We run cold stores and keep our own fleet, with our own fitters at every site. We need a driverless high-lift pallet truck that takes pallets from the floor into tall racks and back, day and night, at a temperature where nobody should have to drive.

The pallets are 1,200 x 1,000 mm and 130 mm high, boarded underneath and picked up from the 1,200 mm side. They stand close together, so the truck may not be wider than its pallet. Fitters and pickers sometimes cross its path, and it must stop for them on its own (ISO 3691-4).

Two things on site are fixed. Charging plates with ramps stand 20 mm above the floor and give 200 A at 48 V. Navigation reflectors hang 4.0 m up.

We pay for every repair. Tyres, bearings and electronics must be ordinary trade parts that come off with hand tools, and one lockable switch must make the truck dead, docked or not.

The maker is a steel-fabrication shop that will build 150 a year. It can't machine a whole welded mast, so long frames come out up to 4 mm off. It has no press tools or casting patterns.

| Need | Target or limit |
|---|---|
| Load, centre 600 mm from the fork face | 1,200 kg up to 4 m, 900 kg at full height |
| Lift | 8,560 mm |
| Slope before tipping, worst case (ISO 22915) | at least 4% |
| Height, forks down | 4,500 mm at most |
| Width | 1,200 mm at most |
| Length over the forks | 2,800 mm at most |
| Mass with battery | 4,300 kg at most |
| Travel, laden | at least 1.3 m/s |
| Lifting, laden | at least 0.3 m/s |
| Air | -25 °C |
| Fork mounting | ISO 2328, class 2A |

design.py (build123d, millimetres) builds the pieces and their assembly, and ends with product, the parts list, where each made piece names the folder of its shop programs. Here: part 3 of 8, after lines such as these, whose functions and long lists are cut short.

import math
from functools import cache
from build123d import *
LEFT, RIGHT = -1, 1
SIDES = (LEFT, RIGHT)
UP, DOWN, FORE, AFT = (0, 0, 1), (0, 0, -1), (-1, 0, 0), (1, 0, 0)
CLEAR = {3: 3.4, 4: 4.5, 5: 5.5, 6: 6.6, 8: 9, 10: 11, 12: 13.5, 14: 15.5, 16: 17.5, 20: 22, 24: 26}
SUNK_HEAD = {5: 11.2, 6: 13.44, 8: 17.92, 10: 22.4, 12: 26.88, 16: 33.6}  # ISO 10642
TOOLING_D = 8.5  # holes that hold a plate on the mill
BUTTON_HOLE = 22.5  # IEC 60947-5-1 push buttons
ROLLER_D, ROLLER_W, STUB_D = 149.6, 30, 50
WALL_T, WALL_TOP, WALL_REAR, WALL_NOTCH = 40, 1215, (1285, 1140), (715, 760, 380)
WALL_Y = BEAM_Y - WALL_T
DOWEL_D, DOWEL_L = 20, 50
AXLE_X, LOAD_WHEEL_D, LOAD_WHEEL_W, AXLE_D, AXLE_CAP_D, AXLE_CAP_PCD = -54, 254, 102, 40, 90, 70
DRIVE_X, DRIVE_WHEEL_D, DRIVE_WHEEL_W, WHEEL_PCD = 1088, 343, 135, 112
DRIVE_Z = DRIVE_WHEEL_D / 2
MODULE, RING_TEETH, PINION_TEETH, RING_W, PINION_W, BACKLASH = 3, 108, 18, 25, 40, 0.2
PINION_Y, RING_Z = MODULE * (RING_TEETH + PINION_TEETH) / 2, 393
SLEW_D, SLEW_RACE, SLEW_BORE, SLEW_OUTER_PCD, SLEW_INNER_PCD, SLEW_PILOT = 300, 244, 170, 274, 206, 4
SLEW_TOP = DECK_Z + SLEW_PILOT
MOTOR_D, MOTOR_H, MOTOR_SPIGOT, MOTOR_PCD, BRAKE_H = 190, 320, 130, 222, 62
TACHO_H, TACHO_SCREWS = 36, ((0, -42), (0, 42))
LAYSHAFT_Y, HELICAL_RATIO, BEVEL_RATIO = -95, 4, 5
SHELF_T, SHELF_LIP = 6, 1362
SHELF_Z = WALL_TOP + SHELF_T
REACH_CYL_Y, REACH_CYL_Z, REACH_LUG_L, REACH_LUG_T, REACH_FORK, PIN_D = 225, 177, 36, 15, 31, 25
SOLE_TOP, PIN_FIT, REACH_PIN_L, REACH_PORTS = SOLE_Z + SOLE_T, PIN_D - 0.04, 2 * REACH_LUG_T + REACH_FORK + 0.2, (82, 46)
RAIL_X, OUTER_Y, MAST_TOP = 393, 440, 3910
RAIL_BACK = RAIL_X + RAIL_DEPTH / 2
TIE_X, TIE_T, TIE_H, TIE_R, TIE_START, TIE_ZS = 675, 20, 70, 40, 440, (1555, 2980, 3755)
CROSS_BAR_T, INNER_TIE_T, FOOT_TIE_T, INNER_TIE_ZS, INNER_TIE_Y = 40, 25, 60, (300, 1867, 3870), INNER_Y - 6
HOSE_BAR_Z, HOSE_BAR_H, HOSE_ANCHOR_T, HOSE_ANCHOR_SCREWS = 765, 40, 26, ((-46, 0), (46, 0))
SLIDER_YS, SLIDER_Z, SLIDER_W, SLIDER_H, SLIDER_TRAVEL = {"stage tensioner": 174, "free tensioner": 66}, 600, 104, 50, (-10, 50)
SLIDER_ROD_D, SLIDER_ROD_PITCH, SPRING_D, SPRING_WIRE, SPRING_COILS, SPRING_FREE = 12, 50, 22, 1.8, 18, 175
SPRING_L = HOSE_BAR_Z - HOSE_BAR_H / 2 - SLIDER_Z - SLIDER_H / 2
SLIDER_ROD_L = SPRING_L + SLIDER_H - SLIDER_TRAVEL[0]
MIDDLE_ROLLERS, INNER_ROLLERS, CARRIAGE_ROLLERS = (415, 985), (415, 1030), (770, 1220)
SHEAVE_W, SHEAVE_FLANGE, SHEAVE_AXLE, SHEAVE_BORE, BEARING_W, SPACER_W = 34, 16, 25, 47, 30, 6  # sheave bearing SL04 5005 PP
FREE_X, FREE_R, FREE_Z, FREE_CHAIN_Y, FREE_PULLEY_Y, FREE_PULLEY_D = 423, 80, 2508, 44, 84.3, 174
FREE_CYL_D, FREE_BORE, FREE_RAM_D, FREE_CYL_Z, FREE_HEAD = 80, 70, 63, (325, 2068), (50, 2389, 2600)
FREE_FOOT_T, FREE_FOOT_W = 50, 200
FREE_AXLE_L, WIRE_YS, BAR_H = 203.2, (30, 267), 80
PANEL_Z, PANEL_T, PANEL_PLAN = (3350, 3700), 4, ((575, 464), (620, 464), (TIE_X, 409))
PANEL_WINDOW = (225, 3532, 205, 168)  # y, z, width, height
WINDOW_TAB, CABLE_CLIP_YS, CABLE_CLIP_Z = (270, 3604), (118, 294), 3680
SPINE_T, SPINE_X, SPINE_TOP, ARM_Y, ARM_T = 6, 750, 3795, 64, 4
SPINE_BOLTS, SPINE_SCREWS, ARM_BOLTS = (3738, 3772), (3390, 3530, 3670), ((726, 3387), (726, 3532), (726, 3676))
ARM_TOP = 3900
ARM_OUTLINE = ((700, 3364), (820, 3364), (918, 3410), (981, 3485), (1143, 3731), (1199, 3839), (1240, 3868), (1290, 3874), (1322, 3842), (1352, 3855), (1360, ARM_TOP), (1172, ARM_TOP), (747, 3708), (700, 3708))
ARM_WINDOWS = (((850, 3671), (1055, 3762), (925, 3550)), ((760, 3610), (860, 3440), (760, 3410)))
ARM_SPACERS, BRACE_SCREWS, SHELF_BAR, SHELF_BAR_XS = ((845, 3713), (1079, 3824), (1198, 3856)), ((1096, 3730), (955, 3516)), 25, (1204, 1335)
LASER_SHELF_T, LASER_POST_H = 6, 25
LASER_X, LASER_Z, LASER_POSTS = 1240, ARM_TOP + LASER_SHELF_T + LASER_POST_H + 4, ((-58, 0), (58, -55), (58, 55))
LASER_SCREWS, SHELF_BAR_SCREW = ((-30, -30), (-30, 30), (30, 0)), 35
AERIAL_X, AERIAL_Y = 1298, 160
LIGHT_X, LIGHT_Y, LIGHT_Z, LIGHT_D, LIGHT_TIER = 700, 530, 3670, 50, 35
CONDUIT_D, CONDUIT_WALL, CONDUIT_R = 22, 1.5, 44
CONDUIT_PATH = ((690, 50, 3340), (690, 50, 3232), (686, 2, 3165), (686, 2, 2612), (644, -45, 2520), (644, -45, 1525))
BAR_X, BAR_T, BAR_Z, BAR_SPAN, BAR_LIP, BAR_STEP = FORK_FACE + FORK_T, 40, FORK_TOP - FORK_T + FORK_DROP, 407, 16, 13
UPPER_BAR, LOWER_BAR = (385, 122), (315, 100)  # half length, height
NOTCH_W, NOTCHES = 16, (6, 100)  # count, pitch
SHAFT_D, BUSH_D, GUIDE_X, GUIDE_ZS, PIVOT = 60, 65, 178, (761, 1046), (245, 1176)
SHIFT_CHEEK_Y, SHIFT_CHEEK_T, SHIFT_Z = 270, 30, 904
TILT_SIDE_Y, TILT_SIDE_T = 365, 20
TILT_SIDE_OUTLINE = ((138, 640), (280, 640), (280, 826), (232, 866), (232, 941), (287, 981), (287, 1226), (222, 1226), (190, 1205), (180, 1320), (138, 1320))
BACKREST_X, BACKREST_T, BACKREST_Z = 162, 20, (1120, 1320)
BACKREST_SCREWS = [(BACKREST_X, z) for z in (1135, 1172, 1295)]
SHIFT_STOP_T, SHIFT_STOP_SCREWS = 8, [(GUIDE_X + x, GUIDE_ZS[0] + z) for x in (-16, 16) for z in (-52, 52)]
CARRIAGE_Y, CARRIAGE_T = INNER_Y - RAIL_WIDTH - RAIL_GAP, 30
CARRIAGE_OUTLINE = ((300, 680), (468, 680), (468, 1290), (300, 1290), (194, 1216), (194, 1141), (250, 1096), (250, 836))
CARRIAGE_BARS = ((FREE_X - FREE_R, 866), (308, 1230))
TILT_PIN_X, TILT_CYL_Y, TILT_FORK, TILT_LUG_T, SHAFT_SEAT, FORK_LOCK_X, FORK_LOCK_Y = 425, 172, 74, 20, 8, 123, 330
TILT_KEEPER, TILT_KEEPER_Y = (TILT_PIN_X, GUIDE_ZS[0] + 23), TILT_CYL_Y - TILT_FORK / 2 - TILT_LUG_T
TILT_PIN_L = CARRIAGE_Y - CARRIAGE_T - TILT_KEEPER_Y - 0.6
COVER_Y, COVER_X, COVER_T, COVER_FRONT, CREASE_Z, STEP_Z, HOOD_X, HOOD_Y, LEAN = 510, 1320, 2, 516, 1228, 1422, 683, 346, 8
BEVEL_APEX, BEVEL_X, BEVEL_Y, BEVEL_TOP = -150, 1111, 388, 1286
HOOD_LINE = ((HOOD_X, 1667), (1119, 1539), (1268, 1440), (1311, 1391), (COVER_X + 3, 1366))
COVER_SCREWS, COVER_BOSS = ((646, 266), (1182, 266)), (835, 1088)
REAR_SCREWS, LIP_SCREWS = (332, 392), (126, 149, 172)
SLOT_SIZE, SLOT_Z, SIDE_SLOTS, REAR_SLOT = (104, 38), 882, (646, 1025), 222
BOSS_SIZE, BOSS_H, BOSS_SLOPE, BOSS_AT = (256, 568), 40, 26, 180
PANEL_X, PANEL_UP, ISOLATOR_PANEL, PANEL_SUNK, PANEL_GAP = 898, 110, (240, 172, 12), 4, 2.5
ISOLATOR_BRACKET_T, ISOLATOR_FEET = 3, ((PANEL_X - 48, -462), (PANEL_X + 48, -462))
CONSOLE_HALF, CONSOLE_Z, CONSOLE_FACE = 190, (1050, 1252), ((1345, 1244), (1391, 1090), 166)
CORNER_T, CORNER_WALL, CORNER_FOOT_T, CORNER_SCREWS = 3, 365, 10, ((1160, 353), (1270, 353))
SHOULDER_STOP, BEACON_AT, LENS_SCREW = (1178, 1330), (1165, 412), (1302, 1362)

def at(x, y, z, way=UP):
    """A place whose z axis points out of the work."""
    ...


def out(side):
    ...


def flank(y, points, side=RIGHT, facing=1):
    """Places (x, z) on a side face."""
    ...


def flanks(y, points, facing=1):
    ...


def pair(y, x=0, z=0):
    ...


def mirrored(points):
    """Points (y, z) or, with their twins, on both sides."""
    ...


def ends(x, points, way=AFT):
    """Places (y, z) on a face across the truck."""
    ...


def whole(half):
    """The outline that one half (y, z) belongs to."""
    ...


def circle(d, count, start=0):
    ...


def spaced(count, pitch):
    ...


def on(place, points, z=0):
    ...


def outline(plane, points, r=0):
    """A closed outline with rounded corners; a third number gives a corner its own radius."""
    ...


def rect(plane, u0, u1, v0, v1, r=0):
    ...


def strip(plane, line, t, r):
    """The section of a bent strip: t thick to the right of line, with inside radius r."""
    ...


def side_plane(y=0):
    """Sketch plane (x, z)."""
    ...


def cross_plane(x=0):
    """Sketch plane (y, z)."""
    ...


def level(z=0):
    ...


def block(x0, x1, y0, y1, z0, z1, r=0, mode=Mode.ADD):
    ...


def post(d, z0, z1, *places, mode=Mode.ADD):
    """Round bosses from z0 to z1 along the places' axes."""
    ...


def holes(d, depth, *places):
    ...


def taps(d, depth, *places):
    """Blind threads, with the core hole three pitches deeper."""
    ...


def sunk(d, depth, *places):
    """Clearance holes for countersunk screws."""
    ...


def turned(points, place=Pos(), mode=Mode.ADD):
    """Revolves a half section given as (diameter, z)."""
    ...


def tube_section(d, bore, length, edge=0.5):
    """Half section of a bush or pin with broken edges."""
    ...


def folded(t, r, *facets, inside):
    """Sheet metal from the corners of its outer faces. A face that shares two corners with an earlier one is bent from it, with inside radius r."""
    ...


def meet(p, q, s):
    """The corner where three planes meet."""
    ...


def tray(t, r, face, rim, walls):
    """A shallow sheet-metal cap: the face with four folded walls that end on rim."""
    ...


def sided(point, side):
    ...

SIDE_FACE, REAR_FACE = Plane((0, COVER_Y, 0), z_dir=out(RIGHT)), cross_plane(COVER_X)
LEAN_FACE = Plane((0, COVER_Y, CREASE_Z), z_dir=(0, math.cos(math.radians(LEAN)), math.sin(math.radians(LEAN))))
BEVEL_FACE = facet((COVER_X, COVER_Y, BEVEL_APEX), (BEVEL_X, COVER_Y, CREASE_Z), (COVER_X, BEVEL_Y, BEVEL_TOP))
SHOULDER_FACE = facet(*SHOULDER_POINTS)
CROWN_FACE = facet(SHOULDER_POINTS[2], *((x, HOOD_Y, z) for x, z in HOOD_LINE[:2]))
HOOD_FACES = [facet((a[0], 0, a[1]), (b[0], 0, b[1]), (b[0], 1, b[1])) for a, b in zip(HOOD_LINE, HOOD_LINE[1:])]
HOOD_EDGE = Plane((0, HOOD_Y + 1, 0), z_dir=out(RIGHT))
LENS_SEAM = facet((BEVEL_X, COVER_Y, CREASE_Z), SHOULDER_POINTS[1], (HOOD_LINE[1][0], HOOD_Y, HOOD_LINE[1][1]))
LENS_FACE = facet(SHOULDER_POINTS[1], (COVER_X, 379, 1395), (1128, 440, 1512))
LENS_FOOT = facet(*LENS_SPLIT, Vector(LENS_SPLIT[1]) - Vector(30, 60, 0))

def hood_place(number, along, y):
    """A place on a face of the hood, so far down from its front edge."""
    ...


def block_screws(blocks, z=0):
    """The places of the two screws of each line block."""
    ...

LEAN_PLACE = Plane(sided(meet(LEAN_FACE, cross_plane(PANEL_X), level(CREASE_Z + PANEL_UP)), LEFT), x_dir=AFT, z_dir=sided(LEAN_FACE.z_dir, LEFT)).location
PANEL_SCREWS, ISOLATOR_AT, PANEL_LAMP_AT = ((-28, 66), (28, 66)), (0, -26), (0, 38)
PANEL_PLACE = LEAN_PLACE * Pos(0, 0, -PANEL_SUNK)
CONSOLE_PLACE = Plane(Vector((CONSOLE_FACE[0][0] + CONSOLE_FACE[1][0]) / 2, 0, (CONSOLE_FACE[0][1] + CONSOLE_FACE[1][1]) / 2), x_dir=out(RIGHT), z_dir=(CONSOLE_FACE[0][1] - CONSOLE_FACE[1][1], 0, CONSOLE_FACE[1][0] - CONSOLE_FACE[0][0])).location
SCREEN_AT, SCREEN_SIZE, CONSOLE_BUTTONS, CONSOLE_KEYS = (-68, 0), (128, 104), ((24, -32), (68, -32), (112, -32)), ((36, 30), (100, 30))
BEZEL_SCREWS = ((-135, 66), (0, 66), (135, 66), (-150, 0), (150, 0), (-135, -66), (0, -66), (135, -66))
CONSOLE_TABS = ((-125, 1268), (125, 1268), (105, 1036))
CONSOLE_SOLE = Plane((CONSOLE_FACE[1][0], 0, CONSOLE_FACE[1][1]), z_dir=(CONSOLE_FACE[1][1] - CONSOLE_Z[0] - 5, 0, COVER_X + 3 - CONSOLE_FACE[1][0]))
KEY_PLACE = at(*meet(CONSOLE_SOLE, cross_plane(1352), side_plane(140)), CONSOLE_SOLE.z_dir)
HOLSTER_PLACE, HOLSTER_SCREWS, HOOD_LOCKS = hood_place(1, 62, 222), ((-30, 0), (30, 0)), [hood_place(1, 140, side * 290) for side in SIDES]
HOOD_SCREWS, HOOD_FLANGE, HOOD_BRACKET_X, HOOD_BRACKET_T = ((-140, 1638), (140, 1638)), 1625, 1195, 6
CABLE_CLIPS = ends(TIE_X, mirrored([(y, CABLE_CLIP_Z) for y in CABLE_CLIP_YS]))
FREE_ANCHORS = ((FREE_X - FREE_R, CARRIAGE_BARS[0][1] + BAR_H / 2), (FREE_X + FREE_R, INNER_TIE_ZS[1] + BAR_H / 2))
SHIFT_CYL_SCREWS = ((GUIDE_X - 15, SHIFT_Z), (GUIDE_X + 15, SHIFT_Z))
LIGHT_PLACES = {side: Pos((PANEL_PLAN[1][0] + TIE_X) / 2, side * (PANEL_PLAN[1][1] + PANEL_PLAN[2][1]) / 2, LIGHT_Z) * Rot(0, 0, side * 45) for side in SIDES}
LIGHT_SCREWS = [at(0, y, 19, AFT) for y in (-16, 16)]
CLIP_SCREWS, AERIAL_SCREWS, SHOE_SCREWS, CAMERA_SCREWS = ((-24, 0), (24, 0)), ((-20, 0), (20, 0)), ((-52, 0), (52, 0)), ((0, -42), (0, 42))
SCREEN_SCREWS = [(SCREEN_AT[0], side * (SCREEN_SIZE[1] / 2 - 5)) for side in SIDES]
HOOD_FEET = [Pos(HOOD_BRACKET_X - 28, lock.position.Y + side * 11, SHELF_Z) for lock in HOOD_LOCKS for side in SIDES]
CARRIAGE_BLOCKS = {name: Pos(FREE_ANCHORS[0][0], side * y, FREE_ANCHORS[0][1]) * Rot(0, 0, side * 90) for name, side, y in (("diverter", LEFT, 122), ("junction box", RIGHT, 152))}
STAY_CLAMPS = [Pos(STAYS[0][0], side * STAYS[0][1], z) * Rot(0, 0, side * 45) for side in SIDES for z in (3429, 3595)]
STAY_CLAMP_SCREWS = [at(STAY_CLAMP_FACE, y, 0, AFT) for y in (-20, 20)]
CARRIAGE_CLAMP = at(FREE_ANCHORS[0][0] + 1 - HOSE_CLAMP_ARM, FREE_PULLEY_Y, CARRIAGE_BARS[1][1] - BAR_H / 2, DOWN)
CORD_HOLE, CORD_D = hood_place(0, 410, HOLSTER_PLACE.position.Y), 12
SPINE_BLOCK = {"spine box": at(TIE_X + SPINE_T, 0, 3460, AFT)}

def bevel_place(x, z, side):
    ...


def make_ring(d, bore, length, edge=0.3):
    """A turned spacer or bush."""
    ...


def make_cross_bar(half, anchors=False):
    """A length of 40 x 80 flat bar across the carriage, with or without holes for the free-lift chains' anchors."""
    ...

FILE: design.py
def make_tensioner_slider():
    """Two springs press it down with 80 to 150 N and keep the cables taut over a pulley. It gives 50 mm, over 1% of the longest chain,
    before its tongue meets the hose bar; the chains' anchors are taken up sooner"""
    w, h = SLIDER_W / 2, SLIDER_H / 2
    with BuildPart() as part:
        extrude(outline(cross_plane(), whole(((w, -h), (w, h), (10, h), (10, h + SPRING_L - SLIDER_TRAVEL[1]))), 2), INNER_TIE_T / 2, both=True)
        holes(SLIDER_ROD_D + 0.5, SLIDER_H, *pair(SLIDER_ROD_PITCH / 2, 0, h))
        holes(6, INNER_TIE_T, *ends(INNER_TIE_T / 2, HOSE_ANCHOR_SCREWS))
    return part.part


def make_tensioner_spring():
    with BuildPart() as part:
        post(SPRING_D, 0, SPRING_L)
        holes(SPRING_D - 2 * SPRING_WIRE, SPRING_L, Pos(0, 0, SPRING_L))
    return part.part


def make_inner_tie():
    with BuildPart() as part:
        block(RAIL_BACK, RAIL_BACK + INNER_TIE_T, -INNER_TIE_Y, INNER_TIE_Y, -BAR_H / 2, BAR_H / 2)
    return part.part


def make_inner_anchor_tie():
    """Thinner at its ends, where it rises past the stage pulleys."""
    half = ((RAIL_BACK, INNER_TIE_Y), (RAIL_BACK + INNER_TIE_T, INNER_TIE_Y), (RAIL_BACK + INNER_TIE_T, 122), (RAIL_BACK + CROSS_BAR_T, 105))
    with BuildPart() as part:
        extrude(outline(level(), [(x, side * y) for side in SIDES for x, y in half[::side]]), BAR_H / 2, both=True)
        holes(CLEAR[16], BAR_H, *pair(FREE_CHAIN_Y, FREE_ANCHORS[1][0], BAR_H / 2))
        taps(6, 14, *pair(FREE_PULLEY_Y, FREE_ANCHORS[1][0], BAR_H / 2))
    return part.part


def make_free_foot():
    """Meets the foot tie 15 from its top and its bottom, for an 8 mm fillet all round: 25 MPa under the cylinder's 32 kN"""
    half = FREE_FOOT_W / 2
    with BuildPart() as part:
        extrude(outline(level(FREE_CYL_Z[0]), ((RAIL_BACK, -half), (RAIL_BACK, half), (FREE_X - 44, 44, 15), (FREE_X - 44, -44, 15))), FREE_FOOT_T, dir=DOWN)
        holes(CLEAR[16], FREE_FOOT_T, Pos(FREE_X, 0, FREE_CYL_Z[0]))
    return part.part


def make_free_collar():
    with BuildPart() as part:
        extrude(outline(level(INNER_TIE_ZS[1]), ((RAIL_BACK, -60), (RAIL_BACK, 60), (FREE_X - 54, 56, 45), (FREE_X - 54, -56, 45))), 10, both=True)
        holes(FREE_CYL_D + 0.5, 20, Pos(FREE_X, 0, INNER_TIE_ZS[1] + 10))
    return part.part


def make_free_head():
    side, foot, top = FREE_HEAD
    with BuildPart() as part:
        block(-side / 2, side / 2, -side / 2, side / 2, foot, top)
        holes(25, 38, at(0, 0, foot, DOWN))
        holes(SHEAVE_AXLE, side, *flank(side / 2, [(0, FREE_Z)]))
        holes(8, side / 2, *ends(side / 2, ((0, foot + 18), (0, FREE_Z))))
        taps(6, 14, *pair(13, 0, top))
    return part.part


def make_free_guard():
    top = FREE_HEAD[2] + 3
    with BuildPart() as part:
        extrude(strip(cross_plane(), ((-110, top - 70), (-110, top), (110, top), (110, top - 70)), 3, 3), 58, both=True)
        holes(CLEAR[6], 3, *pair(13, 0, top))
    return part.part


# ---------------------------------------------------------------- top frame

def make_top_panel():
    y, z, width, height = PANEL_WINDOW
    with BuildPart() as part:
        extrude(strip(level(PANEL_Z[0]), [*PANEL_PLAN, *((a, -b) for a, b in reversed(PANEL_PLAN))], PANEL_T, PANEL_T), PANEL_Z[1] - PANEL_Z[0], dir=UP)
        for side in SIDES:
            extrude(rect(cross_plane(TIE_X), side * y - width / 2, side * y + width / 2, z - height / 2, z + height / 2, 15), PANEL_T, dir=FORE, mode=Mode.SUBTRACT)
            extrude(rect(cross_plane(TIE_X), side * WINDOW_TAB[0] - 15, side * WINDOW_TAB[0] + 15, WINDOW_TAB[1] - 14, WINDOW_TAB[1] + 30, 14), PANEL_T, dir=FORE)
            holes(CLEAR[6], PANEL_T, *(LIGHT_PLACES[side] * p for p in LIGHT_SCREWS))
        holes(CLEAR[8], PANEL_T, *ends(TIE_X, [(0, z) for z in SPINE_SCREWS]), *block_screws(SPINE_BLOCK, -SPINE_T))
        holes(CLEAR[6], PANEL_T, *(place * p * Pos(0, 0, PANEL_T) for place in STAY_CLAMPS for p in STAY_CLAMP_SCREWS))
        holes(CLEAR[8], PANEL_T, *ends(TIE_X, mirrored([WINDOW_TAB])))
        holes(CLEAR[4], PANEL_T, *CABLE_CLIPS)
    return part.part


def make_arm_spine():
    y = ARM_Y + SPINE_T
    with BuildPart() as part:
        extrude(strip(level(PANEL_Z[0]), ((SPINE_X, -y), (TIE_X, -y), (TIE_X, y), (SPINE_X, y)), SPINE_T, SPINE_T), SPINE_TOP - PANEL_Z[0], dir=UP)
        holes(CLEAR[12], SPINE_T, *ends(TIE_X + SPINE_T, [(0, z) for z in SPINE_BOLTS]))
        holes(CLEAR[8], SPINE_T, *ends(TIE_X + SPINE_T, [(0, z) for z in SPINE_SCREWS]), *flanks(y, ARM_BOLTS))
        holes(6, SPINE_T, *block_screws(SPINE_BLOCK))
    return part.part


def make_arm_side():
    with BuildPart() as part:
        extrude(outline(side_plane(), [(x, z, 25 * (800 < x < 1355 and z < ARM_TOP)) for x, z in ARM_OUTLINE]), ARM_T / 2, both=True)
        for window in ARM_WINDOWS:
            extrude(outline(side_plane(), window, 8), ARM_T, both=True, mode=Mode.SUBTRACT)
        holes(CLEAR[8], ARM_T, *flank(ARM_T / 2, (*ARM_BOLTS, *ARM_SPACERS, *BRACE_SCREWS, *((x, ARM_TOP - SHELF_BAR / 2) for x in SHELF_BAR_XS))))
    return part.part


def make_arm_brace():
    (x0, z0), (x1, z1), y = *ARM_OUTLINE[3:5], ARM_Y - ARM_T
    along, length = Vector(x1 - x0, 0, z1 - z0).normalized(), math.hypot(x1 - x0, z1 - z0)
    start = Plane((x0, 0, z0), x_dir=out(RIGHT), z_dir=along)
    with BuildPart() as part:
        extrude(strip(start, ((-y, 58), (-y, 0), (y, 0), (y, 58))[::-1], ARM_T, ARM_T), length, dir=along)
        extrude(rect(Plane(start.origin, x_dir=out(RIGHT), z_dir=-start.y_dir), -26, 26, 36, length - 36, 6), ARM_T, dir=start.y_dir, mode=Mode.SUBTRACT)
        holes(CLEAR[8], ARM_T, *flanks(y, BRACE_SCREWS))
    return part.part


def make_arm_spacer():
    length = 2 * (ARM_Y - ARM_T)
    with BuildPart() as part:
        turned(tube_section(18, 0, length))
        taps(8, 16, Pos(0, 0, length), at(0, 0, 0, DOWN))
    return part.part


def make_shelf_bar():
    y = ARM_Y - ARM_T
    with BuildPart() as part:
        Box(SHELF_BAR, 2 * y, SHELF_BAR)
        taps(8, 15, *flanks(y, [(0, 0)]))
        taps(6, 12, *pair(SHELF_BAR_SCREW, 0, SHELF_BAR / 2))
    return part.part


def make_laser_shelf():
    t, top = LASER_SHELF_T, ARM_TOP + LASER_SHELF_T
    half = ((1168, 76, 8), (AERIAL_X - 36, 76, 8), (AERIAL_X - 36, AERIAL_Y + 34, 8), (AERIAL_X + 36, AERIAL_Y + 34, 8), (AERIAL_X + 36, 76, 8), (1360, 76, 8))
    with BuildPart() as part:
        extrude(outline(level(ARM_TOP), [(x, side * y, r) for side in SIDES for x, y, r in half[::side]]), t, dir=UP)
        holes(CLEAR[6], t, *(p for x in SHELF_BAR_XS for p in pair(SHELF_BAR_SCREW, x, top)))
        holes(6, t, *on(Pos(LASER_X, 0, top), LASER_POSTS))
        holes(30, t, Pos(LASER_X + 15, 0, top))
        for place in pair(AERIAL_Y, AERIAL_X, top):
            holes(16, t, place)
            holes(CLEAR[4], t, *on(place, AERIAL_SCREWS))
    return part.part


def make_levelling_plate():
    """Levelled with shims on its three posts; the shims are left out"""
    with BuildPart() as part:
        block(-72, 72, -68, 68, -4, 0, 12)
        holes(CLEAR[6], 4, *on(Pos(), LASER_POSTS))
        holes(CLEAR[5], 4, *on(Pos(), LASER_SCREWS))
        holes(20, 4, Pos(5, 0, 0))
    return part.part


def make_light_bracket(side):
    light = (LIGHT_PLACES[side].inverse() * Pos(LIGHT_X, side * LIGHT_Y, LIGHT_Z)).position
    with BuildPart() as part:
        extrude(strip(side_plane(), ((150, 0), (0, 0), (0, 30)), 3, 3), 70, both=True)
        extrude(outline(level(), ((0, -28), (16, -28), (light.X - 20, light.Y - 28), (light.X + 28, light.Y - 28, 20), (light.X + 28, light.Y + 28, 20), (light.X - 20, light.Y + 28), (16, 28), (0, 28))), 50, dir=UP, mode=Mode.INTERSECT)
        holes(BUTTON_HOLE, 3, Pos(light.X, light.Y, 3))
        holes(CLEAR[6], 3, *(p * Pos(0, 0, 3) for p in LIGHT_SCREWS))
    return part.part


def make_conduit():
    with BuildPart() as part:
        with BuildLine() as path:
            FilletPolyline(*CONDUIT_PATH, radius=CONDUIT_R)
        with BuildSketch(Plane(CONDUIT_PATH[0], z_dir=DOWN)):
            Circle(CONDUIT_D / 2)
            Circle(CONDUIT_D / 2 - CONDUIT_WALL, mode=Mode.SUBTRACT)
        sweep(path=path.wire())
    return part.part


# ---------------------------------------------------------------- fork carriage

def make_carriage_cheek():
    face = CARRIAGE_T / 2
    with BuildPart() as part:
        extrude(outline(side_plane(), CARRIAGE_OUTLINE, 15), face, both=True)
        holes(STUB_D, CARRIAGE_T, *flank(face, [(RAIL_X, z) for z in CARRIAGE_ROLLERS]))
        holes(BUSH_D, CARRIAGE_T, *flank(face, [PIVOT]))
        holes(TOOLING_D, CARRIAGE_T, *flank(face, ((300, 900), (300, 1060), (330, 1130))))
    return part.part


def make_carriage_bar():
    x, z = CARRIAGE_BARS[1]
    with BuildPart() as part:
        add(make_cross_bar(CARRIAGE_Y - CARRIAGE_T))
        taps(6, 14, Pos(-x, 0, -z) * CARRIAGE_CLAMP)
    return part.part


def make_carriage_anchor_bar():
    with BuildPart() as part:
        add(make_cross_bar(CARRIAGE_Y - CARRIAGE_T, True))
        taps(6, 14, *(Pos(0, p.position.Y, BAR_H / 2) for p in block_screws(CARRIAGE_BLOCKS)))
    return part.part


def make_tilt_lug():
    x, z = CARRIAGE_BARS[0][0] + CROSS_BAR_T / 2, CARRIAGE_BARS[0][1]
    with BuildPart() as part:
        extrude(outline(side_plane(), ((x, z + BAR_H / 2), (x, z - BAR_H / 2), (TILT_PIN_X - 30, GUIDE_ZS[0] - 34, 20), (TILT_PIN_X + 36, GUIDE_ZS[0] - 34, 25), (TILT_PIN_X + 36, z - 30, 25), (x + 35, z + BAR_H / 2))), TILT_LUG_T / 2, both=True)
        holes(PIN_D + 0.2, TILT_LUG_T, *flank(TILT_LUG_T / 2, [(TILT_PIN_X, GUIDE_ZS[0])]))
        holes(8, TILT_LUG_T, *flank(TILT_LUG_T / 2, [TILT_KEEPER]))
    return part.part


def make_tilt_pin():
    """Hardened; lies in two lugs, between the carriage's cheek and a keeper, and has a thread for a puller."""
    with BuildPart() as part:
        turned(tube_section(PIN_FIT, 0, TILT_PIN_L, 1))
        taps(8, 16, Pos(0, 0, TILT_PIN_L))
    return part.part


def make_pivot_spacer():
    return make_ring(74, SHAFT_D + 0.3, TILT_SIDE_Y - TILT_SIDE_T - CARRIAGE_Y - 0.4, 0.5)


def make_guide_shaft():
    """Each dry bush bears on it with 16 kN, 9 MPa; at a friction of 0.12 the side shift needs 8 kN."""
    half = TILT_SIDE_Y - TILT_SIDE_T + SHAFT_SEAT
    with BuildPart() as part:
        post(SHAFT_D, -half, half)
        taps(12, 28, Pos(0, 0, half), at(0, 0, -half, DOWN))
    return part.part


def make_tilt_side(side):
    shafts = (PIVOT, *((GUIDE_X, z) for z in GUIDE_ZS))
    with BuildPart() as part:
        extrude(outline(side_plane(side * TILT_SIDE_Y), TILT_SIDE_OUTLINE, 6), TILT_SIDE_T, dir=out(-side))
        holes(SHAFT_D + 0.05, SHAFT_SEAT, *flank(TILT_SIDE_Y - TILT_SIDE_T, shafts, side, -1))
        sunk(12, TILT_SIDE_T, *flank(TILT_SIDE_Y, shafts, side))
        sunk(10, TILT_SIDE_T, *flank(TILT_SIDE_Y, BACKREST_SCREWS, side))
        sunk(8, TILT_SIDE_T, *flank(TILT_SIDE_Y, SHIFT_STOP_SCREWS, side))
        if side == LEFT:
            sunk(8, TILT_SIDE_T, *flank(TILT_SIDE_Y, SHIFT_CYL_SCREWS, side))
    return part.part


def make_backrest_bar():
    y = TILT_SIDE_Y - TILT_SIDE_T
    with BuildPart() as part:
        block(BACKREST_X - BACKREST_T / 2, BACKREST_X + BACKREST_T / 2, -y, y, *BACKREST_Z)
        taps(10, 24, *flanks(y, BACKREST_SCREWS))
    return part.part


def make_shift_stop():
    """Catches the shift frame 2 mm beyond the cylinder's stroke."""
    x, z = GUIDE_X, GUIDE_ZS[0]
    with BuildPart() as part:
        extrude(rect(side_plane(), x - 39, x + 39, z - 66, z + 66, 10), SHIFT_STOP_T / 2, both=True)
        holes(SHAFT_D + 1, SHIFT_STOP_T, *flank(SHIFT_STOP_T / 2, [(x, z)]))
        holes(8, SHIFT_STOP_T, *flank(SHIFT_STOP_T / 2, SHIFT_STOP_SCREWS))
    return part.part


def make_fork_bar(half, height, lip):
    """lip: 1 for the upper bar, whose notches take the forks' latch pins and whose screws keep the forks on; -1 for the lower one. The lip's back is square"""
    with BuildPart() as part:
        block(0, BAR_T, -half, half, -height / 2, height / 2)
        block(BAR_LIP, BAR_T, -half, half, *sorted((lip * height / 2, lip * (height / 2 - BAR_STEP))), mode=Mode.SUBTRACT)
        if lip > 0:
            for y in spaced(*NOTCHES):
                block(0, BAR_LIP, y - NOTCH_W / 2, y + NOTCH_W / 2, height / 2 - BAR_STEP, height / 2, mode=Mode.SUBTRACT)
            taps(10, 20, *pair(FORK_LOCK_Y, FORK_LOCK_X - BAR_X, height / 2 - BAR_STEP))
        else:
            taps(5, 12, *on(Pos(BAR_T / 2, 0, height / 2), CAMERA_SCREWS))
    return part.part


def make_upper_fork_bar():
    return make_fork_bar(*UPPER_BAR, 1)


def make_lower_fork_bar():
    return make_fork_bar(*LOWER_BAR, -1)


def make_shift_cheek():
    x, face = BAR_X + BAR_T, SHIFT_CHEEK_T / 2
    with BuildPart() as part:
        extrude(outline(side_plane(), ((x, BAR_Z + 18), (x + 15, BAR_Z), (228, BAR_Z, 25), (228, GUIDE_ZS[1] + 50, 25), (x, GUIDE_ZS[1] + 50))), face, both=True)
        holes(BUSH_D, SHIFT_CHEEK_T, *flank(face, [(GUIDE_X, z) for z in GUIDE_ZS]))
        holes(56, SHIFT_CHEEK_T, *flank(face, [(GUIDE_X, SHIFT_Z)]))
    return part.part


def make_shift_lug():
    x = BAR_X + BAR_T
    with BuildPart() as part:
        extrude(outline(side_plane(), ((x, 776), (x + 8, 776), (202, 861, 20), (202, 946, 20), (x + 8, 1031), (x, 1031))), 10, both=True)
        holes(CLEAR[12], 20, *flank(10, [(GUIDE_X, SHIFT_Z)]))
    return part.part


# ---------------------------------------------------------------- covers

def make_side_cover(side):
    seam, front, nose = LENS_SEAM.offset(-1.5), cross_plane(HOOD_X), cross_plane(COVER_FRONT)
    crease = [meet(SIDE_FACE, LEAN_FACE, p) for p in (nose, seam)]
    shoulder = [meet(LEAN_FACE, SHOULDER_FACE, p) for p in (front, seam)]
    crown = [meet(SHOULDER_FACE, CROWN_FACE, p) for p in (front, seam)]
    foot = [(x, COVER_Y, z) for x, z in ((COVER_FRONT, 212), (1080, 212), (1103, 198), (1144, 131), (1206, 131))]
    faces = ([*foot, meet(SIDE_FACE, BEVEL_FACE.offset(-1), level(180)), *crease[::-1]],
             [*crease, *shoulder[::-1], meet(LEAN_FACE, front, level(STEP_Z)), meet(LEAN_FACE, nose, level(STEP_Z))],
             [*shoulder, *crown[::-1]],
             [*crown, *(meet(CROWN_FACE, HOOD_EDGE, p) for p in (seam, front))])
    with BuildPart() as part:
        add(folded(COVER_T, COVER_T, *([sided(p, side) for p in face] for face in faces), inside=(900, 0, 900)))
        holes(CLEAR[8], COVER_T, *flank(COVER_Y, (*COVER_SCREWS, COVER_BOSS), side))
        for x in SIDE_SLOTS:
            extrude(rect(side_plane(side * COVER_Y), x - SLOT_SIZE[0] / 2, x + SLOT_SIZE[0] / 2, SLOT_Z - SLOT_SIZE[1] / 2, SLOT_Z + SLOT_SIZE[1] / 2, 2), COVER_T, dir=out(-side), mode=Mode.SUBTRACT)
        if side == LEFT:
            u, v = (size / 2 + PANEL_GAP for size in ISOLATOR_PANEL[:2])
            extrude(rect(Plane(LEAN_PLACE), -u, u, -v, v, 18), -COVER_T, mode=Mode.SUBTRACT)
    return part.part


def make_rear_cover():
    low, high = (meet(REAR_FACE, BEVEL_FACE, level(z)) for z in (180, BEVEL_TOP))
    half = ((COVER_X, BEVEL_Y, 127), (COVER_X, 440, 180), low, high, (COVER_X, HOOD_Y, BEVEL_TOP), (COVER_X, HOOD_Y, SHELF_LIP))
    bevel = (low, high, meet(BEVEL_FACE, LEAN_FACE, level(BEVEL_TOP)), meet(BEVEL_FACE, LEAN_FACE, SIDE_FACE), meet(BEVEL_FACE, SIDE_FACE, level(180)))
    with BuildPart() as part:
        add(folded(COVER_T, COVER_T, [sided(p, side) for side in SIDES for p in half[::side]], *([sided(p, side) for p in bevel] for side in SIDES), inside=(900, 0, 900)))
        holes(CLEAR[8], COVER_T, *ends(COVER_X, mirrored([REAR_SCREWS])))
        holes(CLEAR[4], COVER_T, *ends(COVER_X, mirrored([(y, SHELF_LIP - 19) for y in LIP_SCREWS])))
        holes(CLEAR[5], COVER_T, *ends(COVER_X, CONSOLE_TABS))
        extrude(rect(REAR_FACE, -150, 150, CONSOLE_Z[0] + 30, WALL_TOP - 10, 10), COVER_T, dir=FORE, mode=Mode.SUBTRACT)
        for y in (-REAR_SLOT, REAR_SLOT):
            extrude(rect(REAR_FACE, y - SLOT_SIZE[0] / 2, y + SLOT_SIZE[0] / 2, SLOT_Z - SLOT_SIZE[1] / 2, SLOT_Z + SLOT_SIZE[1] / 2, 2), COVER_T, dir=FORE, mode=Mode.SUBTRACT)
    return part.part


def make_vent_mat():
    with BuildPart() as part:
        block(-SLOT_SIZE[0] / 2 - 12, SLOT_SIZE[0] / 2 + 12, -SLOT_SIZE[1] / 2 - 12, SLOT_SIZE[1] / 2 + 12, 0, 5, 5)
    return part.part


def make_hood():
    with BuildPart() as part:
        extrude(strip(side_plane(), ((HOOD_X, HOOD_FLANGE), *HOOD_LINE), COVER_T, COVER_T), HOOD_Y - 0.5, both=True)
        extrude(rect(Plane(hood_place(0, BOSS_AT, 0)), -BOSS_SIZE[0] / 2 + 20, BOSS_SIZE[0] / 2 - 20, -BOSS_SIZE[1] / 2 + 20, BOSS_SIZE[1] / 2 - 20, 10), -COVER_T, mode=Mode.SUBTRACT)
        holes(CLEAR[6], COVER_T, *ends(HOOD_X, HOOD_SCREWS, FORE), *HOOD_LOCKS)
        holes(CLEAR[5], COVER_T, *on(HOLSTER_PLACE, HOLSTER_SCREWS))
        holes(CORD_D, COVER_T, CORD_HOLE)
    return part.part


def make_hood_boss():
    walls = [Plane(Vector(way) * (BOSS_SIZE[k % 2] / 2), z_dir=Vector(way) * BOSS_H + Vector(0, 0, BOSS_SLOPE)) for k, way in enumerate((AFT, out(RIGHT), FORE, out(LEFT)))]
    with BuildPart() as part:
        add(tray(COVER_T, COVER_T, level(BOSS_H), level(), walls))
    return part.part


def make_hood_bracket():
    t, lock = HOOD_BRACKET_T, HOOD_LOCKS[0] * Pos(0, 0, -COVER_T)
    along = Plane(lock).x_dir
    knee, end = lock.position + along * ((HOOD_BRACKET_X - lock.position.X) / along.X), lock.position + along * 18
    with BuildPart() as part:
        extrude(strip(side_plane(), ((HOOD_BRACKET_X - 42, SHELF_Z + t), (HOOD_BRACKET_X, SHELF_Z + t), (knee.X, knee.Z), (end.X, end.Z)), t, t), 22, both=True)
        holes(6, t, Pos(0, -lock.position.Y, 0) * lock)
        holes(CLEAR[6], t, *pair(11, HOOD_FEET[0].position.X, SHELF_Z + t))
    return part.part


def corner_skin(inset, side):
    """The faceted rear shoulder, between the side cover, the hood and the top of the bevel."""
    with BuildPart() as part:
        block(1080, COVER_X + 10, HOOD_Y + 1 - inset, COVER_Y + 10, BEVEL_TOP + 1 - inset, 1560)
        for face in (BEVEL_FACE, REAR_FACE, CROWN_FACE, LENS_FACE, *HOOD_FACES[1:3]):
            split(bisect_by=face.offset(-inset), keep=Keep.BOTTOM)
        split(bisect_by=LENS_SEAM.offset(-inset), keep=Keep.TOP)
    return part.part if side == RIGHT else part.part.mirror(Plane.XZ)


def sided_plane(plane, side):
    return Plane(sided(plane.origin, side), z_dir=sided(plane.z_dir, side))


def lens_foot(side):
    return sided_plane(LENS_FOOT, side)


def beacon_place(side):
    return at(*sided(meet(LENS_FOOT, cross_plane(BEACON_AT[0]), side_plane(BEACON_AT[1])), side), lens_foot(side).z_dir)


def make_corner_lens(side):
    with BuildPart() as part:
        seam = sided_plane(LENS_SEAM, side)
        add(seam.to_local_coords(corner_skin(0, side)))
        add(seam.to_local_coords(corner_skin(CORNER_T, side)), mode=Mode.SUBTRACT)
        split(bisect_by=Plane(seam.location.inverse() * lens_foot(side).location), keep=Keep.TOP)
        box = part.part.bounding_box()
        block(box.min.X + 1.5, box.max.X - 1.5, box.min.Y + 2.5, box.max.Y - 2.5, 0, box.max.Z, mode=Mode.INTERSECT)  # blunt tips
        holes(CLEAR[4], CORNER_T, seam.location.inverse() * bevel_place(*LENS_SCREW, side))
    return part.part

def make_corner_base(side):
    room, lug = corner_skin(CORNER_T, side), bevel_place(*LENS_SCREW, side) * Pos(0, 0, -CORNER_T)
    deck = room.split(lens_foot(side).offset(-4), keep=Keep.TOP)
    with BuildPart() as part:
        add(corner_skin(0, side))
        add(room, mode=Mode.SUBTRACT)
        add(deck.split(Plane((0, side * CORNER_WALL, 0), z_dir=out(side)), keep=Keep.TOP).split(sided_plane(LENS_SEAM, side), keep=Keep.TOP))
        block(1145, 1285, *sorted((side * CORNER_WALL, side * (CORNER_WALL + 8))), SHELF_Z, 1400)
        block(1145, 1285, *sorted((side * (CORNER_WALL - 22), side * CORNER_WALL)), SHELF_Z, SHELF_Z + CORNER_FOOT_T)
        split(bisect_by=lens_foot(side), keep=Keep.BOTTOM)
        extrude(rect(Plane(lug), -6, 6, *sorted((-side * 6, side * 26))), -11)
        holes(3.2, 11, lug)
        holes(CLEAR[6], CORNER_FOOT_T, *(Pos(x, side * y, SHELF_Z + CORNER_FOOT_T) for x, y in CORNER_SCREWS))
        holes(BUTTON_HOLE, 4, bevel_place(*SHOULDER_STOP, side), beacon_place(side))
    return part.part


def make_isolator_panel():
    width, height, t = ISOLATOR_PANEL
    with BuildPart() as part:
        block(-width / 2, width / 2, -height / 2, height / 2, 0, t, 16)
        with BuildSketch(level(t)):
            with GridLocations(166, 16, 2, 9):
                SlotOverall(36, 9)
        extrude(amount=-t, mode=Mode.SUBTRACT)
        holes(BUTTON_HOLE, t, *on(Pos(), (ISOLATOR_AT, PANEL_LAMP_AT), t))
        holes(CLEAR[4], t, *on(Pos(), PANEL_SCREWS, t))
    return part.part


def make_isolator_bracket():
    """Carries the isolator on the chassis, so that the cover comes off without a cable"""
    t, top = ISOLATOR_BRACKET_T, (PANEL_PLACE * Pos(0, ISOLATOR_PANEL[1] / 2 - 6)).position
    knee = meet(Plane(PANEL_PLACE), cross_plane(PANEL_X), level(SHELF_Z))
    with BuildPart() as part:
        extrude(strip(cross_plane(PANEL_X), ((-WALL_Y, SHELF_Z), (knee.Y, SHELF_Z), (top.Y, top.Z)), t, t), 62, both=True)
        holes(BUTTON_HOLE, t, *on(PANEL_PLACE, (ISOLATOR_AT, PANEL_LAMP_AT)))
        holes(CLEAR[4], t, *on(PANEL_PLACE, PANEL_SCREWS))
        holes(CLEAR[8], t, *on(Pos(), ISOLATOR_FEET, SHELF_Z + t))
    return part.part


def make_console_frame():
    (low, high), (y, z) = CONSOLE_Z, CONSOLE_TABS[2]
    with BuildPart() as part:
        extrude(rect(REAR_FACE, -CONSOLE_HALF, CONSOLE_HALF, low, high, 4), 3, dir=AFT)
        extrude(rect(REAR_FACE, y - 20, y + 20, z - 12, z + 22, 4), 3, dir=AFT)
        extrude(rect(REAR_FACE, 20 - CONSOLE_HALF, CONSOLE_HALF - 20, low + 20, high - 20, 8), 3, dir=AFT, mode=Mode.SUBTRACT)
        holes(CLEAR[5], 3, *ends(COVER_X + 3, CONSOLE_TABS))
    return part.part


def make_console_shell():
    (x0, z0), (x1, z1), y = CONSOLE_FACE
    rim, low, high = COVER_X + 3, CONSOLE_Z[0] + 5, CONSOLE_Z[1] - 5
    top = Plane((x0, 0, z0), z_dir=(high - z0, 0, x0 - rim))
    right = (Vector(x1 - x0, 0, z1 - z0)).cross(Vector(rim - x1, CONSOLE_HALF - 5 - y, low - z1))
    sides = [Plane((x0, side * y, z0), z_dir=sided(right * math.copysign(1, right.Y), side)) for side in SIDES]
    with BuildPart() as part:
        add(tray(COVER_T, COVER_T, Plane(CONSOLE_PLACE), cross_plane(rim), (top, sides[0], CONSOLE_SOLE, sides[1])))
        extrude(rect(Plane(CONSOLE_PLACE * Pos(*SCREEN_AT)), -57, 57, -40, 40, 2), -COVER_T, mode=Mode.SUBTRACT)
        holes(BUTTON_HOLE, COVER_T, *on(CONSOLE_PLACE, CONSOLE_BUTTONS + CONSOLE_KEYS), KEY_PLACE)
        holes(CLEAR[4], COVER_T, *on(CONSOLE_PLACE, (*BEZEL_SCREWS, *SCREEN_SCREWS)))
    return part.part


def make_console_bezel():
    with BuildPart() as part:
        block(-161, 161, -76, 76, 0, 5, 4)
        block(-140, 140, -56, 56, 0, 5, 4, Mode.SUBTRACT)
        holes(CLEAR[4], 5, *on(Pos(), BEZEL_SCREWS, 5))
    return part.part


def make_holster():
    with BuildPart() as part:
        extrude(strip(cross_plane(), ((42, 40), (42, 0), (-42, 0), (-42, 40)), COVER_T, COVER_T), 50, both=True)
        holes(CLEAR[5], COVER_T, *on(Pos(), HOLSTER_SCREWS, COVER_T))
    return part.part


# ---------------------------------------------------------------- bought: fasteners

def shank(d, length):
    return ((0, -length), (d - 1.2, -length), (d, 0.6 - length))


def hexagon(flats, z0, z1, mode=Mode.ADD):
    extrude(outline(level(z0), circle(flats / math.cos(math.radians(30)), 6)), z1 - z0, dir=UP, mode=mode)


def cap_screw(d, length):
    head, key = {4: (7, 3), 5: (8.5, 4), 6: (10, 5), 8: (13, 6), 10: (16, 8), 12: (18, 10), 16: (24, 14)}[d]  # ISO 4762
    with BuildPart() as part:
        turned((*shank(d, length), (d, 0), (head, 0), (head, 0.9 * d), (head - 0.2 * d, d), (0, d)))
        hexagon(key, 0.45 * d, d, Mode.SUBTRACT)
    return part.part


def button_screw(d, length):
    head, key = {3: (5.7, 2), 4: (7.6, 2.5), 5: (9.5, 3), 6: (10.5, 4), 8: (14, 5), 10: (17.5, 6)}[d]  # ISO 7380
    with BuildPart() as part:
        turned((*shank(d, length), (d, 0), (head, 0), (head, 0.08 * d), (0.9 * head, 0.22 * d), (1.25 * key, 0.55 * d), (0, 0.55 * d)))
        hexagon(key, 0.2 * d, d, Mode.SUBTRACT)
    return part.part


def sunk_screw(d, length):
    head, key = SUNK_HEAD[d], {8: 5, 10: 6, 12: 8, 16: 10}[d]
    with BuildPart() as part:
        turned((*shank(d, length), (d, (d - head) / 2), (head, 0), (0, 0)))
        hexagon(key, -0.44 * d, 0, Mode.SUBTRACT)
    return part.part


def hex_bolt(d, length):
    flats, head = {8: (13, 5.3), 10: (16, 6.4), 12: (18, 7.5), 14: (21, 8.8), 16: (24, 10)}[d]  # ISO 4017
    with BuildPart() as part:
        turned((*shank(d, length), (d, 0), (0, 0)))
        hexagon(flats, 0, head)
    return part.part


def set_screw(d, length):
    with BuildPart() as part:
        turned((*shank(d, length), (d, 0), (0, 0)))
        hexagon(d / 2, -0.58 * d, 0, Mode.SUBTRACT)
    return part.part


def nut(d, flats, height):
    with BuildPart() as part:
        hexagon(flats, 0, height)
        holes(d, height, Pos(0, 0, height))
    return part.part


def lock_nut(d):
    flats, body, height = {4: (7, 3.2, 5), 5: (8, 4.7, 6.2), 6: (10, 5.2, 7), 8: (13, 6.8, 9.2)}[d]  # ISO 10511
    with BuildPart() as part:
        hexagon(flats, 0, body)
        post(0.9 * flats, body, height)
        holes(d, height, Pos(0, 0, height))
    return part.part


def spacer_bolt(d, flats, length, stud):
    with BuildPart() as part:
        hexagon(flats, 0, length)
        post(d, -stud, 0)
        holes(d, 0.75 * length, Pos(0, 0, length))
    return part.part


def shoulder_screw():
    """Its origin is the shoulder."""
    top = SLIDER_ROD_L + 9
    with BuildPart() as part:
        turned((*shank(10, 16), (10, 0), (SLIDER_ROD_D, 0), (SLIDER_ROD_D, SLIDER_ROD_L), (18, SLIDER_ROD_L), (18, top), (0, top)))
        hexagon(6, top - 5, top, Mode.SUBTRACT)
    return part.part


def round_unit(*section):
    """A bought part that is round, from its half section (diameter, z)."""
    with BuildPart() as part:
        turned(section)
    return part.part


def ring(d, bore, z0, z1):
    return round_unit((bore, z0), (d, z0), (d, z1), (bore, z1))


def dowel():
    return round_unit(*tube_section(DOWEL_D, 0, DOWEL_L, 2))


# ---------------------------------------------------------------- bought: wheels and drive

def tyre(d, bore, width):
    w = width / 2
    return round_unit((bore, -w), (d - 12, -w), (d, 6 - w), (d, w - 6), (d - 12, w), (bore, w))


def load_wheel_hub():
    w = LOAD_WHEEL_W / 2
    half = ((70, w - 18), (79.98, w - 18), (79.98, w), (104, w), (116, 12), (180, 12), (190, w), (204, w))
    return round_unit(*half, *((d, -z) for d, z in reversed(half)))


def drive_wheel_rim():
    w = DRIVE_WHEEL_W / 2
    with BuildPart() as part:
        turned(((60, 8), (236, 8), (246, -w), (270, -w), (270, w), (246, w), (236, 24), (60, 24)))
        holes(CLEAR[12], 16, *on(Pos(), circle(WHEEL_PCD, 5), 24))
    return part.part


def gearbox_gears(play=0):
    """Input shaft with its helical pinion; layshaft with its helical wheel and bevel pinion; wheel shaft with its crown wheel and hub."""
    pinion, wheel = -2 * LAYSHAFT_Y / (1 + HELICAL_RATIO), -2 * LAYSHAFT_Y * HELICAL_RATIO / (1 + HELICAL_RATIO)
    p, g = 2 * play, 0.5 - 5 * play
    sections = (((0, 353 - play), (pinion - g + p, 353 - play), (pinion - g + p, 374 + play), (30 + p, 374 + play), (30 + p, 426), (40 + p, 426), (40 + p, 462), (0, 462)),
                ((0, 238 - play), (26 + p, 238 - play), (34 + p, 258 + play), (28 + p, 258 + play), (28 + p, 353 - play), (wheel - g + p, 353 - play), (wheel - g + p, 374 + play), (0, 374 + play)),
                ((0, -132 - play), (170 + p, -132 - play), (170 + p, -113 + play), (130 + p, -109 + play), (56 + p, -109 + play), (56 + p, -12), (140, -12), (140, 8), (59.9, 8), (59.9, 22), (0, 22)))
    return list(zip(sections, (Pos(), Pos(0, LAYSHAFT_Y, 0), at(0, 0, DRIVE_Z, out(RIGHT)))))


def gearbox_shaft(number):
    with BuildPart() as part:
        turned(*gearbox_gears()[number])
        if number == 0:
            hexagon(22, 432, 462, Mode.SUBTRACT)  # spline
        if number == 2:
            holes(12, 20, *on(at(0, 8, DRIVE_Z, out(RIGHT)), circle(WHEEL_PCD, 5)))
    return part.part


def gearbox_case():
    with BuildPart() as part:
        turned(((0, -150), (150, -150), (190, -138), (190, -72), (120, -72), (100, -12.3), (0, -12.3)), at(0, 0, DRIVE_Z, out(RIGHT)))
        block(-48, 48, -138, -72, DRIVE_Z, 350, 12)
        post(172, 347, 380, Pos(0, LAYSHAFT_Y, 0))
        post(232, 347, RING_Z)
        post(SLEW_BORE - 0.02, RING_Z, 425.5)
        for section, place in gearbox_gears(0.1):
            turned(section, place, Mode.SUBTRACT)
        holes(10, 17, *on(Pos(), circle(SLEW_INNER_PCD, 8, 22.5), RING_Z))
    return part.part


def slewing_outer_ring():
    with BuildPart() as part:
        turned(((SLEW_RACE + 0.2, 421), (SLEW_D - 0.04, 421), (SLEW_D - 0.04, SLEW_TOP), (SLEW_RACE + 0.2, SLEW_TOP), (SLEW_RACE + 0.2, 443.1), (SLEW_RACE + 12.2, 443.1), (SLEW_RACE + 12.2, 430.9), (SLEW_RACE + 0.2, 430.9)))
        holes(10, 26, *on(Pos(), circle(SLEW_OUTER_PCD, 8, 22.5), SLEW_TOP))
    return part.part


def slewing_inner_ring():
    foot, bolts = RING_Z + RING_W, on(Pos(), circle(SLEW_INNER_PCD, 8, 22.5), 452)
    with BuildPart() as part:
        turned(((SLEW_BORE, foot), (SLEW_RACE, foot), (SLEW_RACE, 431), (SLEW_RACE + 12, 431), (SLEW_RACE + 12, 443), (SLEW_RACE, 443), (SLEW_RACE, 452), (SLEW_BORE, 452)))
        holes(CLEAR[10], 452 - foot, *bolts)
        holes(18, 13, *bolts)
    return part.part


def motor_shell(d, height):
    """The body of an upright truck motor: slotted end shield, tie rods and three terminals."""
    turned(((0, 14), (d, 14), (d, height - 70), (d + 16, height - 70), (d + 16, height - 10), (d, height), (0, height)))
    post(8, 14, height - 70, *on(Pos(), circle(d + 6, 4, 30)))
    post(9, height - 58, height - 22, *on(Pos(), circle(d + 16, 12, 15)), mode=Mode.SUBTRACT)
    block(d / 2 - 15, d / 2 + 14, -48, 48, height - 125, height - 80)
    post(10, 0, 16, *ends(d / 2 + 14, [(y, height - 102) for y in (-32, 0, 32)]))


def traction_rotor_section(play=0):
    p = 2 * play
    return ((0, -33), (30 + p, -33), (30 + p, 60 - play), (104 + p, 60 - play), (104 + p, 240 + play), (30 + p, 240 + play), (30 + p, MOTOR_H + 2), (0, MOTOR_H + 2))


def traction_stator():
    with BuildPart() as part:
        motor_shell(MOTOR_D, MOTOR_H)
        post(246, 0, 14)
        post(MOTOR_SPIGOT - 0.06, -8, 0)
        turned(traction_rotor_section(0.1), mode=Mode.SUBTRACT)
        holes(CLEAR[10], 14, *on(Pos(), circle(MOTOR_PCD, 4, 45), 14))
        holes(8, 22, *on(Pos(), circle(145, 3), MOTOR_H))
    return part.part


def traction_rotor():
    with BuildPart() as part:
        turned(traction_rotor_section())
        hexagon(22.02, -61, -33)
        hexagon(22, MOTOR_H + 2, MOTOR_H + 24)
        hexagon(10, MOTOR_H + 24, MOTOR_H + BRAKE_H + 24)
    return part.part


def brake_body():
    with BuildPart() as part:
        turned(((31, 0), (164, 0), (164, BRAKE_H - 4), (156, BRAKE_H), (50, BRAKE_H), (50, 20.2), (126, 20.2), (126, 7.8), (31, 7.8)))
        holes(CLEAR[8], BRAKE_H, *on(Pos(), circle(145, 3), BRAKE_H))
        holes(4, 12, *on(Pos(), TACHO_SCREWS, BRAKE_H))
    return part.part


def brake_disc():
    with BuildPart() as part:
        post(124, 8, 20)
        hexagon(22, 8, 20, Mode.SUBTRACT)
    return part.part


def traction_encoder():
    with BuildPart() as part:
        block(-8, 8, -49, 49, 0, 3, 6)
        post(64, 0, TACHO_H)
        turned(((0, 0), (16, 0), (16, 5.8), (26.1, 5.8), (26.1, 26.2), (0, 26.2)), mode=Mode.SUBTRACT)
        holes(CLEAR[4], 3, *on(Pos(), TACHO_SCREWS, 3))
    return part.part


def traction_encoder_hub():
    with BuildPart() as part:
        post(26, 6, 26)
        hexagon(10, 6, 26, Mode.SUBTRACT)
    return part.part
